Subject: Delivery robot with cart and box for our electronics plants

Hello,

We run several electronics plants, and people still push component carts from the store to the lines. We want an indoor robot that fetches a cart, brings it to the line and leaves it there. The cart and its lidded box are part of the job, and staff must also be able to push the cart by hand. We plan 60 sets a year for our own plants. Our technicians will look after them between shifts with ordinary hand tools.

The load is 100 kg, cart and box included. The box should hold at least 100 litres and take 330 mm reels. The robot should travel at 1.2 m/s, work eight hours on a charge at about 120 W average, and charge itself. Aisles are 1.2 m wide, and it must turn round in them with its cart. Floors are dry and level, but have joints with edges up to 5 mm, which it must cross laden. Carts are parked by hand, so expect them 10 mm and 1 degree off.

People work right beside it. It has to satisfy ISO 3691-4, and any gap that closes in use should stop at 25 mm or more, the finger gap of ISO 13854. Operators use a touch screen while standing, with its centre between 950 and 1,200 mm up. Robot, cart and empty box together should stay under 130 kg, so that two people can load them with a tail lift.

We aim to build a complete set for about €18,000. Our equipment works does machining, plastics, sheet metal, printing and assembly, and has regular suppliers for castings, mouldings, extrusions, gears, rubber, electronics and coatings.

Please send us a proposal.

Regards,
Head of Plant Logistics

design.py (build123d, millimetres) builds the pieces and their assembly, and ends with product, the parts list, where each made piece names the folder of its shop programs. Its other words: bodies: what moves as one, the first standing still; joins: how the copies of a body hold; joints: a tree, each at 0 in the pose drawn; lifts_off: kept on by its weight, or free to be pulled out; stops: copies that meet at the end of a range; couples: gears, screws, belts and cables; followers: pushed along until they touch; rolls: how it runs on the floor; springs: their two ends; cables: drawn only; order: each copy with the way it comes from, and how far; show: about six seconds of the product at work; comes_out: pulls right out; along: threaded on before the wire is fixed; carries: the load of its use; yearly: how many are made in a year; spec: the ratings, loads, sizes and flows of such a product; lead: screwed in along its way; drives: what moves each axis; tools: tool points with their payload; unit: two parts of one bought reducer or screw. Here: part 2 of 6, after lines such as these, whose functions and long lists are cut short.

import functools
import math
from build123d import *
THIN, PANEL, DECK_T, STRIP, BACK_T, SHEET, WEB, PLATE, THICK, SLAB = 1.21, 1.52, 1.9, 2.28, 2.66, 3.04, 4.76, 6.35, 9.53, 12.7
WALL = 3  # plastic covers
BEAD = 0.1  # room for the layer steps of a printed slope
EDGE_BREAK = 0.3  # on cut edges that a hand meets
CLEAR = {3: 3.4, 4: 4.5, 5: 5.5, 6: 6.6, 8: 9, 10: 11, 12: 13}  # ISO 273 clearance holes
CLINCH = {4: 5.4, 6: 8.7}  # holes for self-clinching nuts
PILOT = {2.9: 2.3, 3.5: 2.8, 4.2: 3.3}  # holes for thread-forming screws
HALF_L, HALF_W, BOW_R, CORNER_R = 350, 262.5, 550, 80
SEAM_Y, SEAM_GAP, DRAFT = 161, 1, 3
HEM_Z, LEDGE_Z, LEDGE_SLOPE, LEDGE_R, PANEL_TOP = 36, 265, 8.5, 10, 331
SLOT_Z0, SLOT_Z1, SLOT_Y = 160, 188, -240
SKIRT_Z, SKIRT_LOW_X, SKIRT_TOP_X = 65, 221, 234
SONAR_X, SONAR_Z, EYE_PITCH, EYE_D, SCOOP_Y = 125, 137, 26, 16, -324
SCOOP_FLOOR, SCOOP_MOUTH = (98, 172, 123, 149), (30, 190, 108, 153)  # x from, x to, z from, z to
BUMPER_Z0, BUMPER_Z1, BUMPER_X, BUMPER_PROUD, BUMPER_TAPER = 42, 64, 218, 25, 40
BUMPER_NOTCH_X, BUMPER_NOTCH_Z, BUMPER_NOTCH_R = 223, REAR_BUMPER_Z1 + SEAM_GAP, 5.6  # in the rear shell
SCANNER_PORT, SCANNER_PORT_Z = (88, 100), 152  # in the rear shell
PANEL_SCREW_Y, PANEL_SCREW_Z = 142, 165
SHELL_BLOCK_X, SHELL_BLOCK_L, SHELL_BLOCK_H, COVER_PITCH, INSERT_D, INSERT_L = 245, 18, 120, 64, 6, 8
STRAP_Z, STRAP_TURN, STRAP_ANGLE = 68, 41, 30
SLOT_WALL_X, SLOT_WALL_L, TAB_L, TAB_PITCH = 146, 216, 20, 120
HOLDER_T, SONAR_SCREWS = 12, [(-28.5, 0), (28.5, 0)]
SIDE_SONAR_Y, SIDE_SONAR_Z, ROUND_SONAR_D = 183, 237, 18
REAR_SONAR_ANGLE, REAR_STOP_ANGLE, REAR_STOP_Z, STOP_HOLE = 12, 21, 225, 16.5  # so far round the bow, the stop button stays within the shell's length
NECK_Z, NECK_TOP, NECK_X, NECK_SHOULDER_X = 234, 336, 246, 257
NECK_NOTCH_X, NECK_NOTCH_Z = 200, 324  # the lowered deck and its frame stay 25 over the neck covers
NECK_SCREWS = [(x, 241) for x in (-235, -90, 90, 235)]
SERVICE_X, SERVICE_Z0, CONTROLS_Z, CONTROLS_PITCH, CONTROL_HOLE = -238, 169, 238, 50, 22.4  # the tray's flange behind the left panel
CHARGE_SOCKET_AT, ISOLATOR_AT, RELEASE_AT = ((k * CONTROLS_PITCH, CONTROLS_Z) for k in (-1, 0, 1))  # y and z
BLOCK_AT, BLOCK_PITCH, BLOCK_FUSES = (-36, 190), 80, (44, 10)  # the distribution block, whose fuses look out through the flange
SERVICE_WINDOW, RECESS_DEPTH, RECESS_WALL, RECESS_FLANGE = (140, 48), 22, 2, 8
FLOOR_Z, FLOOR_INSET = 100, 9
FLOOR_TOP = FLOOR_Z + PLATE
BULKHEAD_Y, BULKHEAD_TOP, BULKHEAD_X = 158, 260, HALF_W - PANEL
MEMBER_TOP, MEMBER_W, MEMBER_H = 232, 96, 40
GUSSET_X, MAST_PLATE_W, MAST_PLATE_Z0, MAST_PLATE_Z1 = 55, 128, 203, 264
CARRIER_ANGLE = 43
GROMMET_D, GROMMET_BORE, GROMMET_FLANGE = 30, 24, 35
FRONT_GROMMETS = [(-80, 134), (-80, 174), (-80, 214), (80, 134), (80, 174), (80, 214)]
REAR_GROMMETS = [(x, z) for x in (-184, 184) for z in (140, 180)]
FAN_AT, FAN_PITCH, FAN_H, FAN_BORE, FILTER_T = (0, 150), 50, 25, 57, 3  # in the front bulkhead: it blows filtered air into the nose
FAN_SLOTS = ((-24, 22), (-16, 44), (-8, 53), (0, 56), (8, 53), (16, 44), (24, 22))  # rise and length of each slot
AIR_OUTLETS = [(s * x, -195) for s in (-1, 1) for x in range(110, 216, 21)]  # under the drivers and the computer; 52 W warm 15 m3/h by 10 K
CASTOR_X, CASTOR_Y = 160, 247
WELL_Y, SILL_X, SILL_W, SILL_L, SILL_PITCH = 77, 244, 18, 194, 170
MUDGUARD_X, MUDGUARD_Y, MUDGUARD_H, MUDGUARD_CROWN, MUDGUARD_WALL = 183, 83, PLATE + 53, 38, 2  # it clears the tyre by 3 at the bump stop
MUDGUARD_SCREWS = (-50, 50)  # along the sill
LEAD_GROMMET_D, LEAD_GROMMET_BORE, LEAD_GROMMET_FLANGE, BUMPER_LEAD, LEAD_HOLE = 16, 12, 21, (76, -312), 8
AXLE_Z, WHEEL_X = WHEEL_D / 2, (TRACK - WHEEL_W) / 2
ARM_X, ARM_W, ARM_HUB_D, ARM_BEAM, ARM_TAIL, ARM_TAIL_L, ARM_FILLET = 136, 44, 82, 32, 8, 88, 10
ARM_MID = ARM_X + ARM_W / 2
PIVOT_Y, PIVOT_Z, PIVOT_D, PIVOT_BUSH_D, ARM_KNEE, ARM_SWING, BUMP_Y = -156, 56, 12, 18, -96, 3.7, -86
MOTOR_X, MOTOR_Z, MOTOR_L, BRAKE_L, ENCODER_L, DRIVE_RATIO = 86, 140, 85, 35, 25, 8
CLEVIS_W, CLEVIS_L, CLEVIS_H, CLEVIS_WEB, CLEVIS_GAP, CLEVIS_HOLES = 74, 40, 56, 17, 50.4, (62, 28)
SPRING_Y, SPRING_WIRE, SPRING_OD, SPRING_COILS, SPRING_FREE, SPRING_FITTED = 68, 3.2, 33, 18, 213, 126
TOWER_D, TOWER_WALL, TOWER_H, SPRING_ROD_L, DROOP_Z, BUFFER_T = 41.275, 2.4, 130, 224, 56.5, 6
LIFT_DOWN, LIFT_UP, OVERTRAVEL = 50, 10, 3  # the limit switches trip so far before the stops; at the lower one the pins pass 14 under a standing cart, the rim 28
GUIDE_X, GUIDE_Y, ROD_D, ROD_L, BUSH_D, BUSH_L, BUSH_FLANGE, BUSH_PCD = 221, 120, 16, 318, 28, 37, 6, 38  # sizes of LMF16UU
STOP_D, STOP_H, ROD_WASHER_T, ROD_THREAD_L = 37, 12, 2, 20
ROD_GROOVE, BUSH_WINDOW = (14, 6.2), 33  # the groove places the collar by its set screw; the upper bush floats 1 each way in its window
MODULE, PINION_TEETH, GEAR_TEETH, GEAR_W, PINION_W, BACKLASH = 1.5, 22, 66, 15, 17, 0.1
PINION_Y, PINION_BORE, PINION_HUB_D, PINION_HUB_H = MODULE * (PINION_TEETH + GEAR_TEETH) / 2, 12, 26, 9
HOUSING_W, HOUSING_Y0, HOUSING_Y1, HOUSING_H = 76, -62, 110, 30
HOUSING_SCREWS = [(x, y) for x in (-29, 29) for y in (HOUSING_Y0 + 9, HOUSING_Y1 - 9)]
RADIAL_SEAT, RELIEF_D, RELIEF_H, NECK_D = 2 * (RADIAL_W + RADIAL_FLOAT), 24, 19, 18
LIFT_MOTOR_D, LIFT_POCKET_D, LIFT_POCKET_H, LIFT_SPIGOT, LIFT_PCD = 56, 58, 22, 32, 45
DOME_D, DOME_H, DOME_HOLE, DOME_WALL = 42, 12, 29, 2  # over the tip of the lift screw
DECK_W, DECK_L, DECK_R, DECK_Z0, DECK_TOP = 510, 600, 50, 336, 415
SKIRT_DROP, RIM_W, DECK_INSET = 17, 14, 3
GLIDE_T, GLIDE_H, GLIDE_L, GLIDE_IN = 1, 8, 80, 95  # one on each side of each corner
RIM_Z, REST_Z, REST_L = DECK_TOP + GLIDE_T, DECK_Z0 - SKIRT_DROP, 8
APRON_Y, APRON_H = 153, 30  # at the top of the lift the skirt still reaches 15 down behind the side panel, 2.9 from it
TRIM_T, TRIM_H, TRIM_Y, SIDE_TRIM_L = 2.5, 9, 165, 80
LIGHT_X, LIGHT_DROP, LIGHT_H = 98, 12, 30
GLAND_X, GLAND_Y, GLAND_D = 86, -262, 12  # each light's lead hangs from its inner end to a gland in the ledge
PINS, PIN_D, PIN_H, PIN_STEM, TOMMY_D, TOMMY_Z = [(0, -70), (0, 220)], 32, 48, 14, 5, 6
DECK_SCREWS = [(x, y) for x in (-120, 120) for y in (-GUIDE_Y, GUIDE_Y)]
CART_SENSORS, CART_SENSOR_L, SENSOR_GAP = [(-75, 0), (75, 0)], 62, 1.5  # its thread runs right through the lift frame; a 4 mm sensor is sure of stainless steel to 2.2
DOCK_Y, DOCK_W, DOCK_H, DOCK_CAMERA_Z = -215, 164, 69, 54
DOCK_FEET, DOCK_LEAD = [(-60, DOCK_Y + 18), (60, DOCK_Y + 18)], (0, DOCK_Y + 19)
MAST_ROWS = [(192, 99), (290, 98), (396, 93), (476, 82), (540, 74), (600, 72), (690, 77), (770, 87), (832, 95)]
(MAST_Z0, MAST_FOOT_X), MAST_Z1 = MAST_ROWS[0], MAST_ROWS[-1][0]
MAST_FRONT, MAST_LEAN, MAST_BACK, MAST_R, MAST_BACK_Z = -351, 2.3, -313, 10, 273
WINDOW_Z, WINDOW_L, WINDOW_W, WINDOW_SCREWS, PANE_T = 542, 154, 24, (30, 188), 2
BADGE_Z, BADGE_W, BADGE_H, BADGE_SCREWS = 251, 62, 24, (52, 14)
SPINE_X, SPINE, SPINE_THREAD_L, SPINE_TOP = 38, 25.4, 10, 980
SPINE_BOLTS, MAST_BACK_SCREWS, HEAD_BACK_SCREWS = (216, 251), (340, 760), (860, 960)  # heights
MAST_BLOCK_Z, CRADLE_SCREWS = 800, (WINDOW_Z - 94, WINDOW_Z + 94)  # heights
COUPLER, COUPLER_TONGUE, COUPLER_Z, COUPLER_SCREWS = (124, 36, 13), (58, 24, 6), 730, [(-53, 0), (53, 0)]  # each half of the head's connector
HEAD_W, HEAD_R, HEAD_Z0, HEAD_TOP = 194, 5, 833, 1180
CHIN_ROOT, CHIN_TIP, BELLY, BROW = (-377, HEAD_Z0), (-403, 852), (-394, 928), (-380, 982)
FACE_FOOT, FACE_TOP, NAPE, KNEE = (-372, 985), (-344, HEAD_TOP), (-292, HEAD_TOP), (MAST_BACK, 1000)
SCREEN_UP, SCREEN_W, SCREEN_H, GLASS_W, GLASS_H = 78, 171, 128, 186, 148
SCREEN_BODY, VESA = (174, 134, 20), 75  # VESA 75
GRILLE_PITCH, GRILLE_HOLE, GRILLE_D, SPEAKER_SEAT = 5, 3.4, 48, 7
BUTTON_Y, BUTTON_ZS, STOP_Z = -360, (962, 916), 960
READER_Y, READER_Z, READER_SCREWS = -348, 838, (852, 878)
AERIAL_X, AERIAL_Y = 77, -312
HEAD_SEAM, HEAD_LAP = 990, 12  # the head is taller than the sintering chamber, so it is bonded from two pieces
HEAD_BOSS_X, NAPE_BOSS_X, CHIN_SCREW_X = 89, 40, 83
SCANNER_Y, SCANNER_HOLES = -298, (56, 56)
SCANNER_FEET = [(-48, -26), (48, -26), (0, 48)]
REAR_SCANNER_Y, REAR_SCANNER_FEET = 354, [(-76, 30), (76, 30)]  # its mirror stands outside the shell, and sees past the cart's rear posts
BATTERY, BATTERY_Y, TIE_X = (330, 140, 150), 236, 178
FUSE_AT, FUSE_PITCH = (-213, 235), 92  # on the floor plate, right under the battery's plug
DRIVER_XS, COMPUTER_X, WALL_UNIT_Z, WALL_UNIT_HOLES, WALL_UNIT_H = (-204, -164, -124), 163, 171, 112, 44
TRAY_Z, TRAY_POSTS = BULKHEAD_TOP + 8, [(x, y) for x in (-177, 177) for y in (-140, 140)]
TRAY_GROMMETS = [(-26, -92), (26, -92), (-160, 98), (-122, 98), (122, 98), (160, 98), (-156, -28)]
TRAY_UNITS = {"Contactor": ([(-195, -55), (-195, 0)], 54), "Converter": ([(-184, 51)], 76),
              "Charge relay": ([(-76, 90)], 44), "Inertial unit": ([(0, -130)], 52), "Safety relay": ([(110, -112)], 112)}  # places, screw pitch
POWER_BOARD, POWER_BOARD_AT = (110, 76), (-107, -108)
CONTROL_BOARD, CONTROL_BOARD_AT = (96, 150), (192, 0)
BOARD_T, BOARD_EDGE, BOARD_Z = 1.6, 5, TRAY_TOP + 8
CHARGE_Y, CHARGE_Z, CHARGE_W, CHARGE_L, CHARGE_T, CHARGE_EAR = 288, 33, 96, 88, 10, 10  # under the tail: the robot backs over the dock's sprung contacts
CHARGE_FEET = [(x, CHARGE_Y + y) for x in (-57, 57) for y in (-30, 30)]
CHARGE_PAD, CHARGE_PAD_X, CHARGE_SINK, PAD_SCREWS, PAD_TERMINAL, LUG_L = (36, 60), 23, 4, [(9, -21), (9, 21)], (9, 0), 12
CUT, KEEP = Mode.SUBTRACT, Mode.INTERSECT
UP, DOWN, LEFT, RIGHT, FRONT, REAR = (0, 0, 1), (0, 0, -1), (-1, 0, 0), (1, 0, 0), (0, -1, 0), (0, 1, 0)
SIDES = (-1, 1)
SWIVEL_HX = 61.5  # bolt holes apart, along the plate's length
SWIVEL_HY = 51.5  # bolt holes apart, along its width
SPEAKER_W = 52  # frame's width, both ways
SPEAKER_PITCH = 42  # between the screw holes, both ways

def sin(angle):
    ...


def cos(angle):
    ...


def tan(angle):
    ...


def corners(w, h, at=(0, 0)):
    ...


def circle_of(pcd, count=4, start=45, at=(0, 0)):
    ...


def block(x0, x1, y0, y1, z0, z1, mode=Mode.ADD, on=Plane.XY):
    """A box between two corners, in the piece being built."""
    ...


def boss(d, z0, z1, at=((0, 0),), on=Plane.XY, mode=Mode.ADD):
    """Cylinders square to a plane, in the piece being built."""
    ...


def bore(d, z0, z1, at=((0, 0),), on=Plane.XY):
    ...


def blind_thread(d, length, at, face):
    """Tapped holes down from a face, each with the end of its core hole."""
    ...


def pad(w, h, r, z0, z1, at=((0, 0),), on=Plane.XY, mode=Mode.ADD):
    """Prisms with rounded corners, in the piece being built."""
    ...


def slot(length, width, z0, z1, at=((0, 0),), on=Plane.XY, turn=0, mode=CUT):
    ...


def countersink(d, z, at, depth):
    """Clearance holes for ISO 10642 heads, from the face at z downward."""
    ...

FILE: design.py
def outline(points, on=Plane.XY):
    """A closed sketch through points (u, v) or (u, v, corner radius)."""
    area = sum(a[0] * b[1] - a[1] * b[0] for a, b in zip(points, [*points[1:], points[0]]))
    with BuildSketch(on) as sketch:
        Polygon(*[p[:2] for p in (points if area > 0 else points[::-1])], align=None)
        for u, v, radius in (p for p in points if len(p) == 3):
            fillet(sketch.vertices().sort_by_distance((u, v, 0))[0], radius)
    return sketch.sketch


def spin(profile, mode=Mode.ADD):
    """A half section of (radius, z) points, turned about z."""
    revolve(outline(profile, Plane.XZ), Axis.Z, mode=mode)


def ring(bore_d, outer_d, length, edge=0.5):
    """Half section of a ring with all four edges broken."""
    a, b = bore_d / 2, outer_d / 2
    return [(a, edge), (a + edge, 0), (b - edge, 0), (b, edge), (b, length - edge), (b - edge, length), (a + edge, length), (a, length - edge)]


def folded(face, t, r, on):
    """Section of bent sheet: one face runs through the points, and the metal lies to its left."""
    points = [Vector(*p) for p in face]
    ways = [(b - a).normalized() for a, b in zip(points, points[1:])]
    near, far = [], []
    for p, a, b in zip(points, [ways[0], *ways], [*ways, ways[-1]]):
        q, turn = p + Vector(-a.Y - b.Y, a.X + b.X) * (t / (1 + a.dot(b))), a.cross(b).Z
        near.append((p.X, p.Y, r + t * (turn > 0)) if abs(turn) > 1e-6 else (p.X, p.Y))
        far.append((q.X, q.Y, r + t * (turn < 0)) if abs(turn) > 1e-6 else (q.X, q.Y))
    return outline(near + far[::-1], on)


def break_edges(piece, t, below=math.inf):
    """Chamfers the cut edges along both faces of the sheet piece being built, up to this height; round holes are left."""
    normals = {}
    for face in piece.faces():
        for edge in face.edges():
            normals.setdefault(edge, []).append(face.normal_at(edge @ 0.5))
    square = [edge for edge, pair in normals.items() if abs(pair[0].dot(pair[-1])) < 0.01 and not edge.is_closed]
    chamfer([edge for edge in square if abs(edge.length - t) > 0.01 and edge.center().Z < below + 0.01], EDGE_BREAK)


def keyway(key, shaft_d, origin=0):
    """A closed keyway on the +x side of a shaft along z."""
    width, length, depth, station = key
    slot(length, width, shaft_d / 2 - depth, shaft_d, [(0, station - origin)], Plane.YZ, 90)


def gear_outline(teeth):
    """Involute teeth of 20 degrees, the first on +x."""
    pitch_r = MODULE * teeth / 2
    base, tip, root = pitch_r * cos(20), pitch_r + MODULE, pitch_r - 1.25 * MODULE
    involute = lambda r: math.degrees(math.sqrt((r / base) ** 2 - 1) - math.acos(base / r))
    half = lambda r: 90 / teeth - math.degrees(BACKLASH / 2 / pitch_r) + involute(pitch_r) - involute(max(r, base))
    start = max(base, root)
    radii = [start + (tip - start) * k / 4 for k in range(5)]
    with BuildSketch() as wheel:
        with BuildLine():
            for k in range(teeth):
                point = lambda r, side, n=k: (r * cos(360 * n / teeth + side * half(r)), r * sin(360 * n / teeth + side * half(r)))
                for side in SIDES:
                    Spline(*[point(r, side) for r in radii])
                    if root < base:
                        Line(point(root, side), point(base, side))
                RadiusArc(point(tip, -1), point(tip, 1), -tip)
                RadiusArc(point(root, 1), point(root, -1, k + 1), -root)
        make_face()
    return wheel.sketch


def facing(a, b, along):
    """The plane of the head's face from a to b (y and z), looking outward, with its origin so far from a."""
    way = Vector(0, b[0] - a[0], b[1] - a[1]).normalized()
    return Plane(Vector(0, *a) + way * along, RIGHT, Vector(RIGHT).cross(way))


def seat(point, way=UP):
    """The place of a piece whose own z points this way."""
    return Plane(point, z_dir=way).location


# ---------------------------------------------------------------- Skin

def side_x(y, inset=0):
    return HALF_W - inset / cos(DRAFT) - (abs(y) - SEAM_Y) * tan(DRAFT)


def corner_centre():
    y = SLOT_Y
    for _ in range(12):
        x = side_x(y, CORNER_R)
        y = BOW_R - HALF_L - math.sqrt((BOW_R - CORNER_R) ** 2 - x**2)
    return x, y


def end_plan(inset, back, z=0):
    """Plan of the base's front end, inset from the skin and cut off at y = back."""
    (x, y), centre, r = corner_centre(), BOW_R - HALF_L, CORNER_R - inset
    reach = (BOW_R - inset) / (BOW_R - CORNER_R)
    bow, flank, end = (x * reach, centre + (y - centre) * reach), (x + r * cos(DRAFT), y - r * sin(DRAFT)), (side_x(back, inset), back)
    other = lambda p: (-p[0], p[1])
    with BuildSketch(Plane.XY.offset(z)) as plan:
        with BuildLine():
            ThreePointArc(other(bow), (0, inset - HALF_L), bow)
            RadiusArc(bow, flank, -r)
            Polyline(flank, end, other(end), other(flank))
            RadiusArc(other(flank), other(bow), -r)
        make_face()
    return plan.sketch


@functools.cache
def end_body(inset, back=-SEAM_Y, low=HEM_Z):
    """The base's end as one solid, with its sloping top."""
    with BuildPart() as body:
        extrude(end_plan(inset, back, low), amount=DECK_TOP, dir=UP)
        split(bisect_by=Plane((0, -HALF_L, LEDGE_Z), RIGHT, (0, -sin(LEDGE_SLOPE), cos(LEDGE_SLOPE))).offset(-inset), keep=Keep.BOTTOM)
        fillet(body.faces().sort_by(Axis.Z)[-1].edges().sort_by(Axis.Y)[:-1], LEDGE_R - inset)
    return body.part


@functools.cache
def end_shell():
    with BuildPart() as shell:
        add(end_body(0))
        add(end_body(WALL, 1 - SEAM_Y, HEM_Z - 1), mode=CUT)
    return shell.part


def cheek_x(z):
    """The slanted seam between the skirt and the front shell's cheek."""
    return SKIRT_LOW_X + (SKIRT_TOP_X - SKIRT_LOW_X) * (z - HEM_Z) / (SLOT_Z0 - HEM_Z)


def front_shell(side):
    """One half: the mast stands between the two, so the front cover slides off past it."""
    with BuildPart() as shell:
        add(end_shell())
        block(-HALF_L, HALF_L, -HALF_L - 1, SLOT_Y, SLOT_Z0, SLOT_Z1, CUT)  # scanner slot
        opening = [(s * cheek_x(z), z) for s, z in ((-1, 0), (1, 0), (1, SLOT_Z0 + 1), (-1, SLOT_Z0 + 1))]
        extrude(outline(opening, Plane.XZ.offset(-SLOT_Y)), amount=HALF_L, dir=FRONT, mode=CUT)
        block(side * (MAST_FOOT_X + SEAM_GAP), side * HALF_L, -HALF_L - 1, 0, 0, PANEL_TOP, KEEP)
    return shell.part


def make_left_front_shell():
    return front_shell(-1)


def make_right_front_shell():
    return front_shell(1)


def ledge(y, inset=0):
    """A point (y, z) of the base's sloping top."""
    return y, LEDGE_Z + (y + HALF_L) * tan(LEDGE_SLOPE) - inset / cos(LEDGE_SLOPE)


GLANDS = [Pos(s * GLAND_X, *ledge(GLAND_Y)) * Rot(LEDGE_SLOPE, 0, 0) for s in SIDES]


def make_ledge_plate():  # it closes the top behind the mast
    back = -BULKHEAD_Y - PANEL
    with BuildPart() as plate:
        extrude(folded([(back, NECK_Z), ledge(back), ledge(MAST_BACK + 2)], PANEL, PANEL, Plane.YZ), amount=MAST_FOOT_X, both=True)
        bore(CLEAR[4], -back, PANEL - back, NECK_SCREWS[1:3], Plane.XZ)
        for place in GLANDS:
            bore(GLAND_D + 0.2, -PANEL - 1, 1, on=Plane(place))
    return plate.part


def bow_seat(angle, z):
    """A place on the bow, so far round it; the rear shell is drawn as it lies on the front shell's tool."""
    way = Vector(sin(angle), -cos(angle))
    return Plane(Vector(0, BOW_R - HALF_L, z) + way * BOW_R, UP, way).location


def rear_sonar_seats():
    flanks = [Plane((s * side_x(SIDE_SONAR_Y), -SIDE_SONAR_Y, SIDE_SONAR_Z), DOWN, (s * cos(DRAFT), -sin(DRAFT), 0)).location for s in SIDES]
    return flanks + [bow_seat(s * REAR_SONAR_ANGLE, SONAR_Z) for s in SIDES]


REAR_STOP = bow_seat(-REAR_STOP_ANGLE, REAR_STOP_Z)


def make_rear_shell():
    with BuildPart() as shell:
        add(end_shell())
        pad(2 * BUMPER_NOTCH_X, 2 * BUMPER_NOTCH_Z, BUMPER_NOTCH_R, -SLOT_Y, HALF_L + 1, on=Plane.XZ, mode=CUT)
        pad(*SCANNER_PORT, BUMPER_NOTCH_R, -SLOT_Y, HALF_L + 1, [(0, SCANNER_PORT_Z)], Plane.XZ, CUT)
        bore(STOP_HOLE, -10, 1, on=Plane(REAR_STOP))  # stop button
        for place in rear_sonar_seats():
            bore(ROUND_SONAR_D, -10, 1, on=Plane(place))
    return shell.part


@functools.cache
def scoop(grow):
    """The right recess for a pair of ultrasonic eyes; grown by the wall, its back."""
    depth, rim = HALF_L + SCOOP_Y + 2, []
    for y in (SCOOP_Y + grow, -HALF_L - 2):
        slopes = [(m - f) / depth for f, m in zip(SCOOP_FLOOR, SCOOP_MOUTH)]
        x0, x1, z0, z1 = [f + k * (SCOOP_Y - y) + math.copysign(grow * math.hypot(1, k), k) for f, k in zip(SCOOP_FLOOR, slopes)]
        rim.append(outline([(x0, z0), (x1, z0), (x1, z1), (x0, z1)], Plane.XZ.offset(-y)))
    with BuildPart() as recess:
        loft(rim, ruled=True)
        fillet(recess.edges().filter_by_position(Axis.Y, -HALF_L, 0), 3 + grow)
    return recess.part


@functools.cache
def skirt_body(inset, back, z0, z1):
    with BuildPart() as body:
        extrude(end_plan(inset, back, z0), amount=z1 - z0, dir=UP)
        add([scoop(inset), scoop(inset).mirror(Plane.YZ)], mode=CUT)
        if not inset:
            fillet([edge for face in body.faces() for mouth in face.inner_wires() for edge in mouth.edges()], WALL)
    return body.part


EYES = [(s * SONAR_X + e * EYE_PITCH / 2, SONAR_Z) for s in SIDES for e in SIDES]


def make_front_skirt():
    with BuildPart() as skirt:
        add(skirt_body(0, -SEAM_Y, HEM_Z, SLOT_Z1))
        add(skirt_body(WALL, 1 - SEAM_Y, HEM_Z - 1, SLOT_Z1 + 1), mode=CUT)
        trim = [(s * (cheek_x(z) - SEAM_GAP), z) for s, z in ((-1, SKIRT_Z), (1, SKIRT_Z), (1, SLOT_Z0), (-1, SLOT_Z0))]
        extrude(outline(trim, Plane.XZ), amount=HALF_L + 1, dir=FRONT, mode=KEEP)
        bore(EYE_D + 0.5, -SCOOP_Y - 10, HALF_L, EYES, Plane.XZ)
    return skirt.part


def make_slot_shelf():
    with BuildPart() as shelf:
        extrude(end_plan(WALL, SLOT_Y + 10), amount=WALL, dir=UP)
        block(-HALF_L, HALF_L, SLOT_Y + WALL, 0, 0, WALL, CUT)
        slot(200, 74, 0, WALL, [(0, SCANNER_Y + 63)], turn=90)  # round the scanner's head
        for x in (s * SLOT_WALL_X + e * TAB_PITCH / 2 for s in SIDES for e in SIDES):  # notches for the walls' tabs
            block(x - TAB_L / 2 - 0.15, x + TAB_L / 2 + 0.15, SLOT_Y, 0, 0, WALL, CUT)
    return shelf.part


def make_slot_wall():
    with BuildPart() as wall:
        pad(SLOT_WALL_L, SLOT_Z1 - SLOT_Z0, 1, 0, WALL)
        pad(TAB_L, SLOT_Z1 - SLOT_Z0 + 2 * WALL, 1, 0, WALL, [(e * TAB_PITCH / 2, 0) for e in SIDES])
    return wall.part


def make_seam_strap():
    """About the centre of the base's corner: it laps the seam between skirt and cheek, and carries the lower shelf."""
    r, h = CORNER_R - WALL, SLOT_Z0 - WALL - STRAP_Z
    with BuildPart() as strap:
        revolve(outline([(r - WALL, 0), (r, 0), (r, h), (r - WALL, h)], Plane.XZ.rotated((0, 0, -90 - STRAP_ANGLE / 2))), Axis.Z, STRAP_ANGLE)
    return strap.part


def make_shell_block():
    """It stands on the floor plate with its back to the bulkhead; the shell's edge lies in its rebate."""
    wall = lambda y: (side_x(y, WALL) - SHELL_BLOCK_X, BULKHEAD_Y - y)
    lip = BULKHEAD_X - 0.5 - SHELL_BLOCK_X
    with BuildPart() as piece:
        plan = [(-8, 0), (lip, 0), (lip, BULKHEAD_Y - SEAM_Y), wall(SEAM_Y), wall(BULKHEAD_Y + SHELL_BLOCK_L), (-8, -SHELL_BLOCK_L, 3)]
        extrude(outline(plan), amount=SHELL_BLOCK_H / 2, both=True)
        bore(INSERT_D, 0, INSERT_L + 2, [(0, e * COVER_PITCH / 2) for e in SIDES], Plane.XZ)
    return piece.part


def make_sonar_holder():
    """The sensor goes in from behind; its eyes place the holder on the skirt."""
    eyes = SONAR_Z - FLOOR_TOP
    with BuildPart() as holder:
        block(-34, 34, 0, HOLDER_T, 0, eyes + 15)
        block(-23.3, 23.3, 0, HOLDER_T, eyes - 10.3, eyes + 10.3, CUT)
        bore(PILOT[2.9], -HOLDER_T, 0, [(x, eyes) for x, _ in SONAR_SCREWS], Plane.XZ)
    return holder.part


def side_panel(window):
    """Lying on its outer face: x along the robot, y the height; a hem on top and a return below."""
    hem_r = 0.8
    with BuildPart() as panel:
        crown = PANEL_TOP - PANEL - hem_r
        extrude(folded([(HEM_Z, 16), (HEM_Z, 0), (crown, 0)], PANEL, PANEL, Plane.YZ), amount=SEAM_Y - SEAM_GAP, both=True)
        with BuildSketch(Plane.YZ):
            with Locations((crown, PANEL + hem_r)):
                Circle(PANEL + hem_r)
                Circle(hem_r, mode=CUT)
                Rectangle(10, 10, align=(Align.MAX, Align.CENTER), mode=CUT)
            with Locations((crown, PANEL + 2 * hem_r)):
                Rectangle(9, PANEL, align=(Align.MAX, Align.MIN))
        extrude(amount=SEAM_Y - SEAM_GAP, both=True)
        bore(CLEAR[6], 0, PANEL, [(s * PANEL_SCREW_Y, PANEL_SCREW_Z) for s in SIDES])
        if window:  # over isolator, brake release and charging socket, which stay in the robot
            pad(*SERVICE_WINDOW, 8, 0, PANEL, [ISOLATOR_AT], mode=CUT)
    return panel.part


def make_right_panel():
    return side_panel(False)


def make_left_panel():
    return side_panel(True)


def make_service_recess():
    """It lines the left panel's window as far as the tray's flange."""
    w, h = SERVICE_WINDOW
    with BuildPart() as recess:
        for grow, depth in ((RECESS_FLANGE, RECESS_WALL), (RECESS_WALL, RECESS_DEPTH)):
            pad(w + 2 * grow, h + 2 * grow, 8 + grow, 0, depth)
        pad(w, h, 8, 0, RECESS_DEPTH, mode=CUT)
    return recess.part


def make_finger_guard():
    with BuildPart() as guard:
        pad(FAN_PITCH + 10, FAN_PITCH + 10, 4, 0, THIN)
        for rise, length in FAN_SLOTS:
            slot(length, 5, 0, THIN, [(0, rise)])
        bore(CLEAR[4], 0, THIN, corners(FAN_PITCH, FAN_PITCH))
    return guard.part


def make_neck_cover():
    half = [(NECK_SHOULDER_X, NECK_Z, 2), (NECK_SHOULDER_X, REST_Z, 1), (NECK_X, REST_Z, 1), (NECK_X, NECK_TOP, 3), (NECK_NOTCH_X, NECK_TOP, 3), (NECK_NOTCH_X, NECK_NOTCH_Z, 3)]
    with BuildPart() as cover:
        extrude(outline(half + [(-u, v, r) for u, v, r in half[::-1]]), amount=PANEL)
        bore(CLEAR[4], 0, PANEL, NECK_SCREWS)
    return cover.part


def mast_y(z, inset=0):
    return MAST_FRONT - (z - MAST_Z0) * tan(MAST_LEAN) + inset / cos(MAST_LEAN)


def mast_face(z):
    return Plane((0, mast_y(z), z), RIGHT, (0, -cos(MAST_LEAN), -sin(MAST_LEAN)))


def mast_half(z):
    """Half the mast's width at its back edge: a smooth curve through the rows, straight beyond them."""
    rates = [(b[1] - a[1]) / (b[0] - a[0]) for a, b in zip(MAST_ROWS, MAST_ROWS[1:])]
    slopes = [0, *(2 * p * q / (p + q) if p * q > 0 else 0 for p, q in zip(rates, rates[1:])), rates[-1]]
    for (z0, a), (z1, b), p, q in zip(MAST_ROWS, MAST_ROWS[1:], slopes, slopes[1:]):
        if z <= z1:
            t, h = max(z - z0, 0) / (z1 - z0), z1 - z0
            return (1 + 2 * t) * (1 - t) ** 2 * a + t * (1 - t) ** 2 * h * p + t * t * (3 - 2 * t) * b + t * t * (t - 1) * h * q
    return MAST_ROWS[-1][1] + slopes[-1] * (z - MAST_Z1)


@functools.cache
def mast_body(inset, back):
    """The mast as one solid, running on past both its ends."""
    sections = []
    for z in range(MAST_Z0 - 40, MAST_Z1 + 41, 40):
        x = lambda y: mast_half(z) - inset / cos(DRAFT) + (y - MAST_BACK) * tan(DRAFT)
        front, r = mast_y(z, inset), MAST_R - inset
        sections.append(outline([(x(back), back), (-x(back), back), (-x(front), front, r), (x(front), front, r)], Plane.XY.offset(z)))
    with BuildPart() as body:
        loft(sections)
    return body.part


def make_mast_cover():
    with BuildPart() as cover:
        add(mast_body(0, MAST_BACK + 2))
        add(mast_body(WALL, MAST_BACK + 4), mode=CUT)
        block(-HALF_W, HALF_W, -2 * HALF_L, MAST_BACK - 0.1, MAST_Z0, MAST_Z1, KEEP)
        slot(WINDOW_L, WINDOW_W, HALF_L, HALF_L + 30, [(0, WINDOW_Z)], Plane.XZ, 90)
        bore(CLEAR[3], -5, 1, corners(*WINDOW_SCREWS), mast_face(WINDOW_Z))
        bore(CLEAR[3], -5, 1, corners(*BADGE_SCREWS), mast_face(BADGE_Z))
    return cover.part


def make_badge():
    with BuildPart() as badge:
        pad(BADGE_W, BADGE_H, 3, 0, THIN)
        bore(CLEAR[3], 0, THIN, corners(*BADGE_SCREWS))
    return badge.part


def make_mast_back():
    heights = [MAST_BACK_Z + (MAST_Z1 - MAST_BACK_Z) * k / 16 for k in range(17)]
    with BuildPart() as back:
        with BuildSketch():
            with BuildLine():
                for s in SIDES:
                    for k in range(0, 16, 2):
                        ThreePointArc(*[(s * mast_half(z), z) for z in heights[k:k + 3]])
                for z in (MAST_BACK_Z, MAST_Z1):
                    Line((-mast_half(z), z), (mast_half(z), z))
            make_face()
        extrude(amount=BACK_T, dir=UP)
        bore(CLEAR[4], 0, BACK_T, [(s * SPINE_X, z) for s in SIDES for z in MAST_BACK_SCREWS])
        bore(3.9, 0, BACK_T, [(0, z) for z in (MAST_BLOCK_Z, *CRADLE_SCREWS)])
    return back.part


def make_spine():
    with BuildPart() as spine:
        with BuildSketch():
            Rectangle(SPINE, SPINE)
        extrude(amount=SPINE_TOP - MAST_PLATE_Z0)
        bore(CLEAR[8], -SPINE, SPINE, [(0, z - MAST_PLATE_Z0) for z in SPINE_BOLTS], Plane.XZ)
        blind_thread(4, SPINE_THREAD_L, [(z - MAST_PLATE_Z0, 0) for z in MAST_BACK_SCREWS + HEAD_BACK_SCREWS], Plane.ZX.offset(SPINE / 2))
        blind_thread(4, SPINE_THREAD_L, [(0, COUPLER_Z - MAST_PLATE_Z0)], Plane.XZ.offset(SPINE / 2))
    return spine.part


def mast_filler(z, height, width):
    """A block from the mast's back plate to the inside of its cover; its origin lies on the back plate at height z."""
    front = lambda h: (mast_y(z + h, WALL + BEAD) - MAST_BACK, h)
    extrude(outline([(0, -height / 2), (0, height / 2), front(height / 2), front(-height / 2)], Plane.YZ), amount=width / 2, both=True)


def mast_lining(z):
    """The inside of the mast's cover, for a piece whose origin lies on the back plate at height z."""
    return Plane(Pos(0, -MAST_BACK, -z) * mast_face(z).offset(-WALL).location)


def make_lower_mast_block():
    """It is screwed to the mast plate between the spines; the badge's screws hold the cover's foot to it."""
    with BuildPart() as piece:
        mast_filler(BADGE_Z, BADGE_H, 60)
        for s in SIDES:
            block(s * (SPINE_X - SPINE / 2 - 0.4), s * SPINE_X, -SPINE - 0.4, 0, -BADGE_H, BADGE_H, CUT)
        bore(PILOT[2.9], -10, 1, corners(*BADGE_SCREWS), mast_lining(BADGE_Z))
        bore(CLEAR[4], 0, 8, on=Plane.XZ)
        bore(8, 8, 40, on=Plane.XZ)
    return piece.part


def make_upper_mast_block():
    with BuildPart() as piece:
        mast_filler(MAST_BLOCK_Z, 14, 36)
        bore(PILOT[3.5], 0, 14, on=Plane.XZ)
    return piece.part


def make_camera_cradle():
    face = mast_lining(WINDOW_Z)
    with BuildPart() as cradle:
        mast_filler(WINDOW_Z, 204, 44)
        block(-15.2, 15.2, -82.7, 82.7, -36.1 - BEAD, 1, CUT, face)
        bore(PILOT[2.9], -10, 1, corners(*WINDOW_SCREWS), face)
        bore(PILOT[3.5], 0, 13, [(0, z - WINDOW_Z) for z in CRADLE_SCREWS], Plane.XZ)
        block(-7, 7, 80, 110, -26, 1, CUT, face)  # way for the camera's lead
    return cradle.part


def make_mast_window():
    with BuildPart() as pane:
        pad(30, 165, 2, 0, PANE_T)
    return pane.part


SCREEN_FACE = facing(FACE_FOOT, FACE_TOP, SCREEN_UP)
CHIN_FACE = facing(CHIN_ROOT, CHIN_TIP, 15)
NAPE_FACE = facing(NAPE, KNEE, 7.5)
BELLY_ARC = Edge.make_three_point_arc(*[(0, *p) for p in (CHIN_TIP, BELLY, BROW)])
GRILLE_FACE = Plane((0, *BELLY), RIGHT, Vector(0, *BELLY) - BELLY_ARC.arc_center)
HEAD_BOSSES = [NAPE_FACE * Pos(s * NAPE_BOSS_X, 0) for s in SIDES] + [Plane((s * HEAD_BOSS_X, MAST_BACK, z), RIGHT, REAR).location for s in SIDES for z in (846, 984)]


def head_outline(inset):
    """The head from the side; inset, the room inside it, open at the back and below."""
    with BuildSketch(Plane.YZ) as side:
        with BuildLine():
            ThreePointArc(CHIN_TIP, BELLY, BROW)
            Polyline(BROW, FACE_FOOT, FACE_TOP, (-250, HEAD_TOP), (-250, HEAD_Z0 - 30), (CHIN_ROOT[0], HEAD_Z0 - 30), CHIN_ROOT, CHIN_TIP)
        make_face()
        for corner, r in ((CHIN_TIP, 6), (BROW, 6), (FACE_FOOT, 1), (FACE_TOP, 14), (CHIN_ROOT, 1)):
            fillet(side.vertices().sort_by_distance((*corner, 0))[0], r)
        if inset:
            offset(amount=-inset)
    return side.sketch


@functools.cache
def head_body(inset):
    with BuildPart() as body:
        extrude(head_outline(inset), amount=HEAD_W / 2 - inset, both=True)
        ends = body.faces().sort_by(Axis.X)
        fillet(ends[0].edges() + ends[-1].edges(), HEAD_R - inset)
    return body.part


@functools.cache
def whole_head():
    grille = [((i + j % 2 / 2) * GRILLE_PITCH, j * GRILLE_PITCH * sin(60)) for i in range(-6, 7) for j in range(-6, 7)]
    speaker, inner = corners(SPEAKER_PITCH, SPEAKER_PITCH), HEAD_W / 2 - WALL
    with BuildPart() as head:
        add(head_body(0))
        add(head_body(WALL), mode=CUT)
        beyond = (2 * NAPE[0] - KNEE[0], 2 * NAPE[1] - KNEE[1])
        extrude(outline([(-450, HEAD_Z0), (MAST_BACK, HEAD_Z0), (KNEE[0], KNEE[1] + 0.5), beyond, (-450, beyond[1])], Plane.YZ), amount=HEAD_W, both=True, mode=KEEP)
        for place in HEAD_BOSSES:
            block(-6, 6, -5, 5, -16, 0, on=Plane(place))
            bore(PILOT[3.5], -16, 0, on=Plane(place))
        pad(SCREEN_BODY[0] + 1, SCREEN_BODY[1] + 1, 2, -8, 1, on=SCREEN_FACE, mode=CUT)
        pad(58, 58, 5, -SPEAKER_SEAT, -2, on=GRILLE_FACE)  # speaker seat
        bore(SPEAKER_W, -SPEAKER_SEAT, -WALL - 0.5, on=GRILLE_FACE)
        bore(GRILLE_HOLE, -SPEAKER_SEAT, 1, [p for p in grille if math.hypot(*p) < GRILLE_D / 2], GRILLE_FACE)
        bore(CLEAR[3], -SPEAKER_SEAT, 1, speaker, GRILLE_FACE)
        bore(6.6, -2, 1, speaker, GRILLE_FACE)
        pad(151, 17, 3, -5, 1, on=CHIN_FACE, mode=CUT)
        boss(9, -12, -2, [(s * CHIN_SCREW_X, 0) for s in SIDES], CHIN_FACE)
        bore(PILOT[2.9], -12, -WALL, [(s * CHIN_SCREW_X, 0) for s in SIDES], CHIN_FACE)
        bore(22.4, inner, HEAD_W, [(BUTTON_Y, z) for z in BUTTON_ZS], Plane.YZ)
        bore(STOP_HOLE, -HEAD_W, -inner, [(BUTTON_Y, STOP_Z)], Plane.YZ)
        bore(CLEAR[4], -HEAD_W, -inner, [(READER_Y, z) for z in READER_SCREWS], Plane.YZ)
        bore(LEAD_HOLE + 4, -HEAD_W, -inner, [(READER_Y, sum(READER_SCREWS) / 2)], Plane.YZ)
        bore(CLEAR[10], HEAD_TOP - WALL, HEAD_TOP, [(-AERIAL_X, AERIAL_Y)])
        bore(CLEAR[6], HEAD_TOP - WALL, HEAD_TOP, [(0, AERIAL_Y), (AERIAL_X, AERIAL_Y)])
    return head.part


def under_head_seam(gap):
    """All below the head's bonded seam, with a half-lap tongue in each side wall."""
    with BuildPart() as room:
        block(-HEAD_W, HEAD_W, CHIN_TIP[0] - 10, NAPE[0], HEAD_Z0, HEAD_SEAM)
        for s in SIDES:
            block(s * (HEAD_W / 2 - WALL - gap), s * (HEAD_W / 2 - WALL / 2 + gap), FACE_FOOT[0] + 12 - gap, MAST_BACK - 6 + gap, HEAD_SEAM, HEAD_SEAM + HEAD_LAP + gap)
    return room.part


def make_head_shell():
    with BuildPart() as shell:
        add(whole_head())
        add(under_head_seam(0), mode=KEEP)
    return shell.part


def make_screen_housing():
    with BuildPart() as housing:
        add(whole_head())
        add(under_head_seam(0.1), mode=CUT)
    return housing.part


def make_head_back():
    with BuildPart() as back:
        extrude(folded([NAPE, KNEE, (MAST_BACK, HEAD_Z0)], BACK_T, SHEET, Plane.YZ), amount=HEAD_W / 2, both=True)
        fillet(back.edges().filter_by(lambda e: abs(e.length - BACK_T) < 0.01).group_by(Axis.Z)[-1], HEAD_R)
        for place in HEAD_BOSSES:
            bore(3.9, -1, 5, on=Plane(place))
        bore(CLEAR[4], -MAST_BACK - 5, -MAST_BACK, [(s * SPINE_X, z) for s in SIDES for z in HEAD_BACK_SCREWS], Plane.XZ)
    return back.part


def make_screen_clamp():
    reach, leg = SCREEN_BODY[1] / 2 + 2.5, SCREEN_BODY[2] - WALL
    with BuildPart() as clamp:
        extrude(folded([(reach, leg), (reach, 0), (-reach, 0), (-reach, leg)], PANEL, PANEL, Plane.YZ), amount=46, both=True)
        bore(CLEAR[4], -PANEL, 0, corners(VESA, VESA))
        pad(56, 90, 8, -PANEL, 0, mode=CUT)
    return clamp.part


def deck_plan(inset, t, mode=Mode.ADD):
    pad(DECK_W - 2 * inset, DECK_L - 2 * inset, DECK_R - inset, 0, t, mode=mode)


def make_deck_top():
    with BuildPart() as top:
        deck_plan(DECK_INSET, SHEET)
        bore(CLEAR[5], 0, SHEET, DECK_SCREWS)
        bore(CLEAR[10], 0, SHEET, PINS)
        bore(CLEAR[12], 0, SHEET, CART_SENSORS)
        bore(DOME_HOLE, 0, SHEET)
        bore(LEAD_GROMMET_D, 0, SHEET, [DOCK_LEAD])
        bore(CLINCH[4], 0, SHEET, DOCK_FEET)
    return top.part


def make_deck_rim(as_cut=False):
    with BuildPart() as rim:
        deck_plan(0, DECK_T)
        deck_plan(RIM_W, DECK_T, CUT)
        if not as_cut:
            break_edges(rim, DECK_T)
    return rim.part


def make_deck_dome():
    spigot = DOME_HOLE / 2 - 0.2
    room, roof = spigot - DOME_WALL, DOME_H - DOME_WALL
    with BuildPart() as dome:
        spin([(0, roof), (room, roof), (room, -SHEET + 0.5), (spigot, -SHEET + 0.5), (spigot, 0), (DOME_D / 2, 0), (DOME_D / 2, 2), (DOME_D / 2 - 4, DOME_H), (0, DOME_H)])
    return dome.part


def make_deck_skirt(as_cut=False):
    x, y = DECK_W / 2, DECK_L / 2
    with BuildPart() as skirt:
        extrude(folded([(0, -y), (x, -y), (x, y), (0, y)], THIN, DECK_R - THIN, Plane.XY.offset(TRIM_T)), amount=RIM_Z - DECK_Z0 - TRIM_T)
        apron = [(-APRON_Y, TRIM_T), (-APRON_Y, -APRON_H, 6), (APRON_Y, -APRON_H, 6), (APRON_Y, TRIM_T)]
        extrude(outline(apron, Plane.YZ.offset(x)), amount=THIN, dir=LEFT)
        if not as_cut:
            break_edges(skirt, THIN, below=TRIM_T)  # the other edges are welded
    return skirt.part

def edge_trim(line):
    """A rubber channel on the skirt's lower edge; line gives its turns, so far outside the skirt."""
    with BuildPart() as trim:
        extrude(folded(line(TRIM_T), THIN + 2 * TRIM_T, DECK_R - THIN - TRIM_T, Plane.XY), amount=TRIM_H)
        extrude(folded(line(0), THIN, DECK_R - THIN, Plane.XY.offset(TRIM_T)), amount=TRIM_H, mode=CUT)
    return trim.part


def make_rear_trim():
    x, y = DECK_W / 2, DECK_L / 2
    return edge_trim(lambda out: [(x + out, TRIM_Y), (x + out, y + out), (-x - out, y + out), (-x - out, TRIM_Y)])


def make_side_trim():
    return edge_trim(lambda out: [(out, -SIDE_TRIM_L / 2), (out, SIDE_TRIM_L / 2)])


def edge_channel(t, wall, height, length):
    """Along x, on the edge of a sheet that ends at z = 0."""
    with BuildPart() as channel:
        block(-length / 2, length / 2, -t / 2 - wall, t / 2 + wall, wall - height, wall)
        block(-length / 2, length / 2, -t / 2, t / 2, -height, 0, CUT)
    return channel.part


def make_deck_glide():
    return edge_channel(SHEET, GLIDE_T, GLIDE_H, GLIDE_L)


def make_skirt_rest():
    return edge_channel(PANEL, TRIM_T, TRIM_H, REST_L)


def light_band(inset, t, height, short=0):
    """A band inside the deck's front right corner, about that corner's centre."""
    r = DECK_R - inset
    extrude(folded([(LIGHT_X + short + DECK_R - DECK_W / 2, -r), (r, -r), (r, 4 - short)], t, r - t, Plane.XY), amount=height / 2, both=True)


def make_light_diffuser():
    with BuildPart() as diffuser:
        light_band(THIN, WALL, LIGHT_H)
    return diffuser.part


def make_dock_bracket():
    with BuildPart() as bracket:
        extrude(folded([(0, DOCK_H), (0, 0), (28, 0)], DECK_T, DECK_T, Plane.YZ), amount=DOCK_W / 2, both=True)
        fillet(bracket.edges().filter_by(Axis.Y).group_by(Axis.Z)[-1], 16)
        bore(CLEAR[4], 0, DECK_T, [(x, y - DOCK_Y) for x, y in DOCK_FEET])
        pad(22, 40, 8, 0, DECK_T, [(0, 28)], mode=CUT)  # round the grommet
        bore(CLEAR[4], -DECK_T, 0, [(s * 22.5, DOCK_CAMERA_Z) for s in SIDES], Plane.XZ)
    return bracket.part


# ---------------------------------------------------------------- Chassis

CASTORS = corners(2 * CASTOR_X, 2 * CASTOR_Y)
GUIDES = corners(2 * GUIDE_X, 2 * GUIDE_Y)
CASTOR_SCREWS = [p for at in CASTORS for p in corners(SWIVEL_HX, SWIVEL_HY, at)]
BUSH_SCREWS = [p for at in GUIDES for p in circle_of(BUSH_PCD, at=at)]
CLEVIS_SCREWS = [p for s in SIDES for p in corners(*CLEVIS_HOLES, (s * ARM_MID, PIVOT_Y))]
HOLDER_Y = SCOOP_Y + WALL
SILL_SCREWS = corners(2 * SILL_X, SILL_PITCH)
SHELL_BLOCK_Z = FLOOR_TOP + SHELL_BLOCK_H / 2
COVER_SCREWS = corners(2 * SHELL_BLOCK_X, COVER_PITCH, (0, SHELL_BLOCK_Z))  # through each bulkhead, from behind the side panels
FAN_SCREWS = corners(FAN_PITCH, FAN_PITCH, FAN_AT)
FUSE_SCREWS = [(FUSE_AT[0], FUSE_AT[1] + s * FUSE_PITCH / 2) for s in SIDES]
SCANNER_PLATE_SCREWS = [(x, y + SCANNER_Y) for x, y in SCANNER_FEET] + [(x, REAR_SCANNER_Y - y) for x, y in REAR_SCANNER_FEET]
COLLAR_Z = FLOOR_Z + BUSH_L - BUSH_FLANGE + LIFT_DOWN
LIMIT_SWITCHES = [(GUIDE_X, COLLAR_Z - LIFT_DOWN + OVERTRAVEL), (GUIDE_X, COLLAR_Z + STOP_H + LIFT_UP - OVERTRAVEL)]


def make_floor_plate():
    with BuildPart() as plate:
        extrude(end_plan(FLOOR_INSET, -BULKHEAD_Y), amount=PLATE, dir=UP)
        mirror(about=Plane.XZ)
        x = side_x(BULKHEAD_Y, FLOOR_INSET)
        block(-x, x, -BULKHEAD_Y, BULKHEAD_Y, 0, PLATE)
        for s in SIDES:  # wells for wheel and gearbox, open to the side so that the wheel slides off its shaft
            half = [(MOTOR_X - 35, 43), (WHEEL_X - 5, 43), (WHEEL_X - 5, WELL_Y), (HALF_W, WELL_Y)]
            extrude(outline([(s * u, v, 4) for u, v in half] + [(s * u, -v, 4) for u, v in half[::-1]]), amount=PLATE, mode=CUT)
        pad(190, 60, 12, 0, PLATE, [(0, BATTERY_Y - 22)], mode=CUT)
        pad(200, 64, 12, 0, PLATE, [(0, -102), (0, 102)], mode=CUT)  # air comes in here
        slot(26, 8, 0, PLATE, AIR_OUTLETS, turn=90)
        bore(TOWER_D - 2 * TOWER_WALL, 0, PLATE, [(s * ARM_MID, SPRING_Y) for s in SIDES])
        bore(BUSH_D + 0.4, 0, PLATE, GUIDES)
        bore(LEAD_GROMMET_D, 0, PLATE, [BUMPER_LEAD])
        bore(8, 0, PLATE, CASTOR_SCREWS + SILL_SCREWS)
        bore(6, 0, PLATE, [(s * TIE_X, BATTERY_Y) for s in SIDES])
        bore(5, 0, PLATE, CLEVIS_SCREWS + CHARGE_FEET + SCANNER_PLATE_SCREWS)
        bore(4, 0, PLATE, BUSH_SCREWS + FUSE_SCREWS)
    return plate.part


def make_wheel_sill():
    """It ties the floor plate across the wheel's well."""
    with BuildPart() as sill:
        pad(SILL_W, SILL_L, 4, 0, PLATE)
        bore(CLEAR[8], 0, PLATE, [(0, e * SILL_PITCH / 2) for e in SIDES])
        bore(4, 0, PLATE, [(0, y) for y in MUDGUARD_SCREWS])
    return sill.part


def make_mudguard():
    """A closed hood over the right wheel, on the floor plate's top. It is screwed to the sill, and comes off with it."""
    sill, t = SILL_X - SILL_W / 2, MUDGUARD_WALL

    def arch(inset, x):
        y, top, crown = MUDGUARD_Y - inset, MUDGUARD_H - inset, MUDGUARD_CROWN - inset * tan(22.5)
        half = [(y, 0), (y, top - y + crown), (crown, top)]
        return outline(half + [(-u, v) for u, v in half[::-1]], Plane.YZ.offset(x))

    with BuildPart() as guard:
        extrude(arch(0, MUDGUARD_X), amount=sill + t - MUDGUARD_X, dir=RIGHT)
        extrude(arch(t, MUDGUARD_X + t), amount=sill - t - MUDGUARD_X, dir=RIGHT, mode=CUT)
        block(sill - 0.3, HALF_W, -MUDGUARD_Y, MUDGUARD_Y, 0, PLATE, CUT)
        for y in MUDGUARD_SCREWS:
            block(sill, SILL_X + 7, y - 10, y + 10, PLATE, PLATE + 2 * t)
        bore(CLEAR[4], PLATE, PLATE + 2 * t, [(SILL_X, y) for y in MUDGUARD_SCREWS])
        bore(ARM_HUB_D + 8, MUDGUARD_X, MUDGUARD_X + t, [(0, AXLE_Z - PIVOT_Y * sin(ARM_SWING) - FLOOR_TOP)], Plane.YZ)  # the bearing cap swings here
    return guard.part


def bulkhead(grommets, *own_holes):
    """Its outer face lies on y = 0 and its three flanges point to +y."""
    guides = [(s * GUIDE_X, BULKHEAD_Y - GUIDE_Y) for s in SIDES]
    with BuildPart() as wall:
        extrude(folded([(66, BULKHEAD_TOP), (0, BULKHEAD_TOP), (0, FLOOR_TOP)], SHEET, SHEET, Plane.YZ), amount=GUIDE_X + 27, both=True)
        ends = [(-BULKHEAD_X, 27), (-BULKHEAD_X, 0), (BULKHEAD_X, 0), (BULKHEAD_X, 27)]
        extrude(folded(ends, SHEET, SHEET, Plane.XY.offset(FLOOR_TOP)), amount=BULKHEAD_TOP - 12 - FLOOR_TOP)
        pad(372, 80, 10, BULKHEAD_TOP - SHEET, BULKHEAD_TOP, [(0, 68)], mode=CUT)
        pad(BUSH_WINDOW, BUSH_WINDOW, 3, BULKHEAD_TOP - SHEET, BULKHEAD_TOP, guides, mode=CUT)  # for the upper bush and its four screws
        posts = [(x, BULKHEAD_Y - y) for x, y in TRAY_POSTS if y > 0]
        bore(CLINCH[4], BULKHEAD_TOP - SHEET, BULKHEAD_TOP, posts)
        bore(CLINCH[6], -HALF_W, HALF_W, [(BULKHEAD_Y - PANEL_SCREW_Y, PANEL_SCREW_Z)], Plane.YZ)
        bore(GROMMET_D, -SHEET, 0, grommets, Plane.XZ)
        for d, places in [(CLINCH[4], NECK_SCREWS), (CLEAR[6], COVER_SCREWS), *own_holes]:
            bore(d, -SHEET, 0, places, Plane.XZ)
    return wall.part


DRIVER_SCREWS = [(x, WALL_UNIT_Z + s * WALL_UNIT_HOLES / 2) for x in DRIVER_XS for s in SIDES]
COMPUTER_SCREWS = corners(100, WALL_UNIT_HOLES, (COMPUTER_X, WALL_UNIT_Z))


def make_front_bulkhead():
    return bulkhead(FRONT_GROMMETS, (CLINCH[4], DRIVER_SCREWS + COMPUTER_SCREWS), (FAN_BORE, [FAN_AT]), (CLEAR[4], FAN_SCREWS))


def make_rear_bulkhead():
    return bulkhead(REAR_GROMMETS, (12, [(-x, z) for x, z in LIMIT_SWITCHES]))


def make_cross_member():
    x = MEMBER_W / 2
    with BuildPart() as member:
        extrude(folded([(x, -MEMBER_H), (x, 0), (-x, 0), (-x, -MEMBER_H)], SHEET, SHEET, Plane.XZ), amount=BULKHEAD_Y - SHEET, both=True)
        bore(RELIEF_D, -SHEET, 0)  # its rim keeps the radial bearings' outer rings in
        bore(LIFT_POCKET_D + 2, -SHEET, 0, [(0, PINION_Y)])
        bore(CLINCH[6], -SHEET, 0, HOUSING_SCREWS)
    return member.part


def make_mast_gusset():
    nose = MAST_BACK + THICK
    with BuildPart() as gusset:
        extrude(outline([(-BULKHEAD_Y, FLOOR_TOP), (-BULKHEAD_Y, NECK_Z - 2), (-BULKHEAD_Y - 8, NECK_Z - 2), (-230, MAST_PLATE_Z1 - 3, 20), (-270, MAST_PLATE_Z1 - 3, 6),
                         ledge(-280, PANEL), ledge(nose, PANEL), (nose, MAST_PLATE_Z0 + 3), (SLOT_Y + 8, SLOT_Z1 + 12, 6), (SLOT_Y + 8, FLOOR_TOP)]), amount=WEB)
        slot(90, 42, 0, WEB, [(-194, 176)], turn=90)  # cable way
    return gusset.part


def make_mast_plate():
    with BuildPart() as plate:
        pad(MAST_PLATE_W, MAST_PLATE_Z1 - MAST_PLATE_Z0, 3, 0, THICK, [(0, (MAST_PLATE_Z0 + MAST_PLATE_Z1) / 2)])
        bore(8, 0, THICK, [(s * SPINE_X, z) for s in SIDES for z in SPINE_BOLTS])
        bore(4, 0, THICK, [(0, BADGE_Z)])
    return plate.part


def make_bumper_carrier():
    r = BOW_R - FLOOR_INSET
    with BuildPart() as carrier:
        section = Plane.XZ.rotated((0, 0, -90 - CARRIER_ANGLE / 2))
        revolve(outline([(r, BUMPER_Z0), (r + STRIP, BUMPER_Z0), (r + STRIP, FLOOR_Z + 4), (r, FLOOR_Z + 4)], section), Axis.Z, CARRIER_ANGLE)
        bore(LEAD_HOLE, r - 1, BOW_R, [(0, (BUMPER_Z0 + BUMPER_Z1) / 2)], Plane.XZ)
    return carrier.part


def make_spring_tower():
    with BuildPart() as tower:
        boss(TOWER_D, 0, TOWER_H)
        bore(TOWER_D - 2 * TOWER_WALL, 0, TOWER_H)
    return tower.part


def make_tower_cap():
    with BuildPart() as cap:
        boss(49, 0, SLAB)
        bore(10, 0, SLAB)
    return cap.part


def make_battery_tray():
    x, y = BATTERY[0] / 2 + 5, BATTERY[1] / 2 + 5
    with BuildPart() as tray:
        extrude(folded([(-x, 20), (-x, 0), (x, 0), (x, 20)], STRIP, STRIP, Plane.XZ), amount=y - 8, both=True)
        extrude(folded([(-y, 20), (-y, 0), (y, 0), (y, 20)], STRIP, STRIP, Plane.YZ), amount=x - 8, both=True)
        pad(270, 110, 12, 0, STRIP, mode=CUT)
    return tray.part


def make_battery_bar():
    with BuildPart() as bar:
        pad(2 * TIE_X + 22, 30, 5, 0, WEB)
        bore(CLEAR[6], 0, WEB, [(s * TIE_X, 0) for s in SIDES])
    return bar.part


def make_scanner_plate():
    with BuildPart() as plate:
        extrude(outline([(-57, -38, 6), (57, -38, 6), (57, -10, 6), (40, 40, 6), (10, 57, 6), (-10, 57, 6), (-40, 40, 6), (-57, -10, 6)]), amount=WEB)
        bore(CLEAR[5], 0, WEB, SCANNER_FEET)
        countersink(5, WEB, corners(*SCANNER_HOLES), WEB)
    return plate.part


def make_rear_scanner_plate():
    half = [(40, -40, 10), (40, 20, 3), (85, 20, 4), (85, 40, 4)]
    with BuildPart() as plate:
        extrude(outline(half + [(-u, v, r) for u, v, r in half[::-1]]), amount=WEB)
        bore(CLEAR[5], 0, WEB, REAR_SCANNER_FEET)
        countersink(5, WEB, corners(*SCANNER_HOLES), WEB)
    return plate.part


def make_driver_plate():
    with BuildPart() as plate:
        pad(120, 122, 4, 0, SHEET)
        bore(CLEAR[4], 0, SHEET, [(x - DRIVER_XS[1], z - WALL_UNIT_Z) for x, z in DRIVER_SCREWS])
    return plate.part


def make_bus_bar():
    with BuildPart() as bar:
        pad(DRIVER_XS[2] - DRIVER_XS[0] + 16, 12, 3, 0, SHEET)
        bore(CLEAR[5], 0, SHEET, [(x - DRIVER_XS[1], 0) for x in DRIVER_XS])
    return bar.part


def board_holes(size, at=(0, 0)):
    return corners(size[0] - 2 * BOARD_EDGE, size[1] - 2 * BOARD_EDGE, at)


def control_board_holes(at=(0, 0)):
    return board_holes(CONTROL_BOARD, at) + [(at[0] + s * (CONTROL_BOARD[0] / 2 - BOARD_EDGE), at[1]) for s in SIDES]


BOARD_POSTS = board_holes(POWER_BOARD, POWER_BOARD_AT) + control_board_holes(CONTROL_BOARD_AT)
UNIT_SCREWS = [(x + s * pitch / 2, y) for places, pitch in TRAY_UNITS.values() for x, y in places for s in SIDES]
BLOCK_SCREWS = [(s * BLOCK_PITCH / 2, 0) for s in SIDES]
SERVICE_FACE = Plane.YZ.offset(SERVICE_X)


def make_equipment_tray():
    """Its left side is bent down and carries the service controls and the distribution block, so all of them are wired on the bench."""
    face, wing_w, wing_l = Plane(SERVICE_FACE * Pos(0, -TRAY_Z)), 176, 245
    with BuildPart() as tray:
        with BuildSketch() as plan:
            Rectangle(372, 304)
            with Locations((15, 0)):
                Rectangle(2 * (wing_l - 15), wing_w)
            Rectangle(268, 112, mode=CUT)  # round the drive motors
            with Locations((0, (HOUSING_Y0 + HOUSING_Y1) / 2)):
                Rectangle(HOUSING_W + 16, HOUSING_Y1 - HOUSING_Y0 + 10, mode=CUT)
            fillet(plan.vertices(), 4)
        extrude(amount=SHEET)
        extrude(folded([(SERVICE_X + 35, SHEET), (SERVICE_X, SHEET), (SERVICE_X, SERVICE_Z0 - TRAY_Z)], SHEET, 4, Plane.XZ), amount=wing_w / 2, both=True)
        fillet(tray.edges().filter_by(Axis.X).group_by(Axis.Z)[0], 4)
        bore(CONTROL_HOLE, 0, SHEET, [ISOLATOR_AT, RELEASE_AT, CHARGE_SOCKET_AT], face)
        pad(BLOCK_FUSES[0] + 1, BLOCK_FUSES[1] + 1, 2, 0, SHEET, [BLOCK_AT], face, CUT)
        bore(CLEAR[4], 0, SHEET, BLOCK_SCREWS, Plane(face * Pos(*BLOCK_AT)))
        bore(CLEAR[4], 0, SHEET, TRAY_POSTS)
        bore(GROMMET_D, 0, SHEET, TRAY_GROMMETS)
        bore(CLINCH[4], 0, SHEET, UNIT_SCREWS)
        bore(3, 0, SHEET, BOARD_POSTS)
    return tray.part


def make_power_board():
    with BuildPart() as board:
        pad(*POWER_BOARD, 3, 0, BOARD_T)
        bore(3.2, 0, BOARD_T, board_holes(POWER_BOARD))
    return board.part


def make_controller_board():
    with BuildPart() as board:
        pad(*CONTROL_BOARD, 3, 0, BOARD_T)
        bore(3.2, 0, BOARD_T, control_board_holes())
    return board.part


CHARGE_PADS = [Plane((s * CHARGE_PAD_X, CHARGE_Y, CHARGE_Z + CHARGE_SINK), (s, 0, 0), DOWN) for s in SIDES]


def make_charge_block():
    """A channel that hangs under the floor plate, with a ramp at each end."""
    x, ear = CHARGE_W / 2, CHARGE_FEET[-1][0] + 9
    half = [(x, CHARGE_Z), (x, FLOOR_Z - CHARGE_EAR, 2), (ear, FLOOR_Z - CHARGE_EAR), (ear, FLOOR_Z), (x - 5, FLOOR_Z), (x - 5, CHARGE_Z + CHARGE_T, 2)]
    with BuildPart() as piece:
        extrude(outline(half + [(-p[0], *p[1:]) for p in half[::-1]], Plane.XZ.offset(-CHARGE_Y)), amount=CHARGE_L / 2, both=True)
        for e in SIDES:
            end = CHARGE_Y + e * CHARGE_L / 2
            extrude(outline([(end - 12 * e, CHARGE_Z), (end, CHARGE_Z), (end, CHARGE_Z + 6)], Plane.YZ), amount=x, both=True, mode=CUT)
        for face in CHARGE_PADS:
            pad(CHARGE_PAD[0] + 0.6, CHARGE_PAD[1] + 0.6, 3, 0, CHARGE_SINK, on=face, mode=CUT)
            bore(CLEAR[4], -CHARGE_T, 0, PAD_SCREWS, face)
            slot(LUG_L + 15, 15, -CHARGE_T, 0, [(PAD_TERMINAL[0] - LUG_L / 2, 0)], face)  # the lug lies on the pad itself, so no plastic is in the joint
        bore(CLEAR[5], FLOOR_Z - CHARGE_EAR, FLOOR_Z, CHARGE_FEET)
    return piece.part


def make_charge_pad():
    with BuildPart() as piece:
        pad(*CHARGE_PAD, 3, 0, WEB)
        countersink(4, WEB, PAD_SCREWS, WEB)
        countersink(5, WEB, [PAD_TERMINAL], WEB)
    return piece.part


# ---------------------------------------------------------------- Wheel drives

def arm_pivot(side):
    """In the plane of the left (-1) or right arm; the two are mirror images."""
    return PIVOT_Y, side * (PIVOT_Z - AXLE_Z)


def arm_outline(side):
    with BuildSketch() as plan:
        with BuildLine():
            FilletPolyline((0, 0), (ARM_KNEE, 0), arm_pivot(side), radius=ARM_BEAM)
            offset(amount=ARM_BEAM / 2)
        make_face()
        Circle(ARM_HUB_D / 2)
        with Locations((ARM_TAIL_L / 2, 0)):
            RectangleRounded(ARM_TAIL_L, ARM_TAIL, 3)
        fillet(plan.vertices().filter_by(lambda v: abs(math.hypot(v.X, v.Y) - ARM_HUB_D / 2) < 0.01), ARM_FILLET)
    return plan.sketch
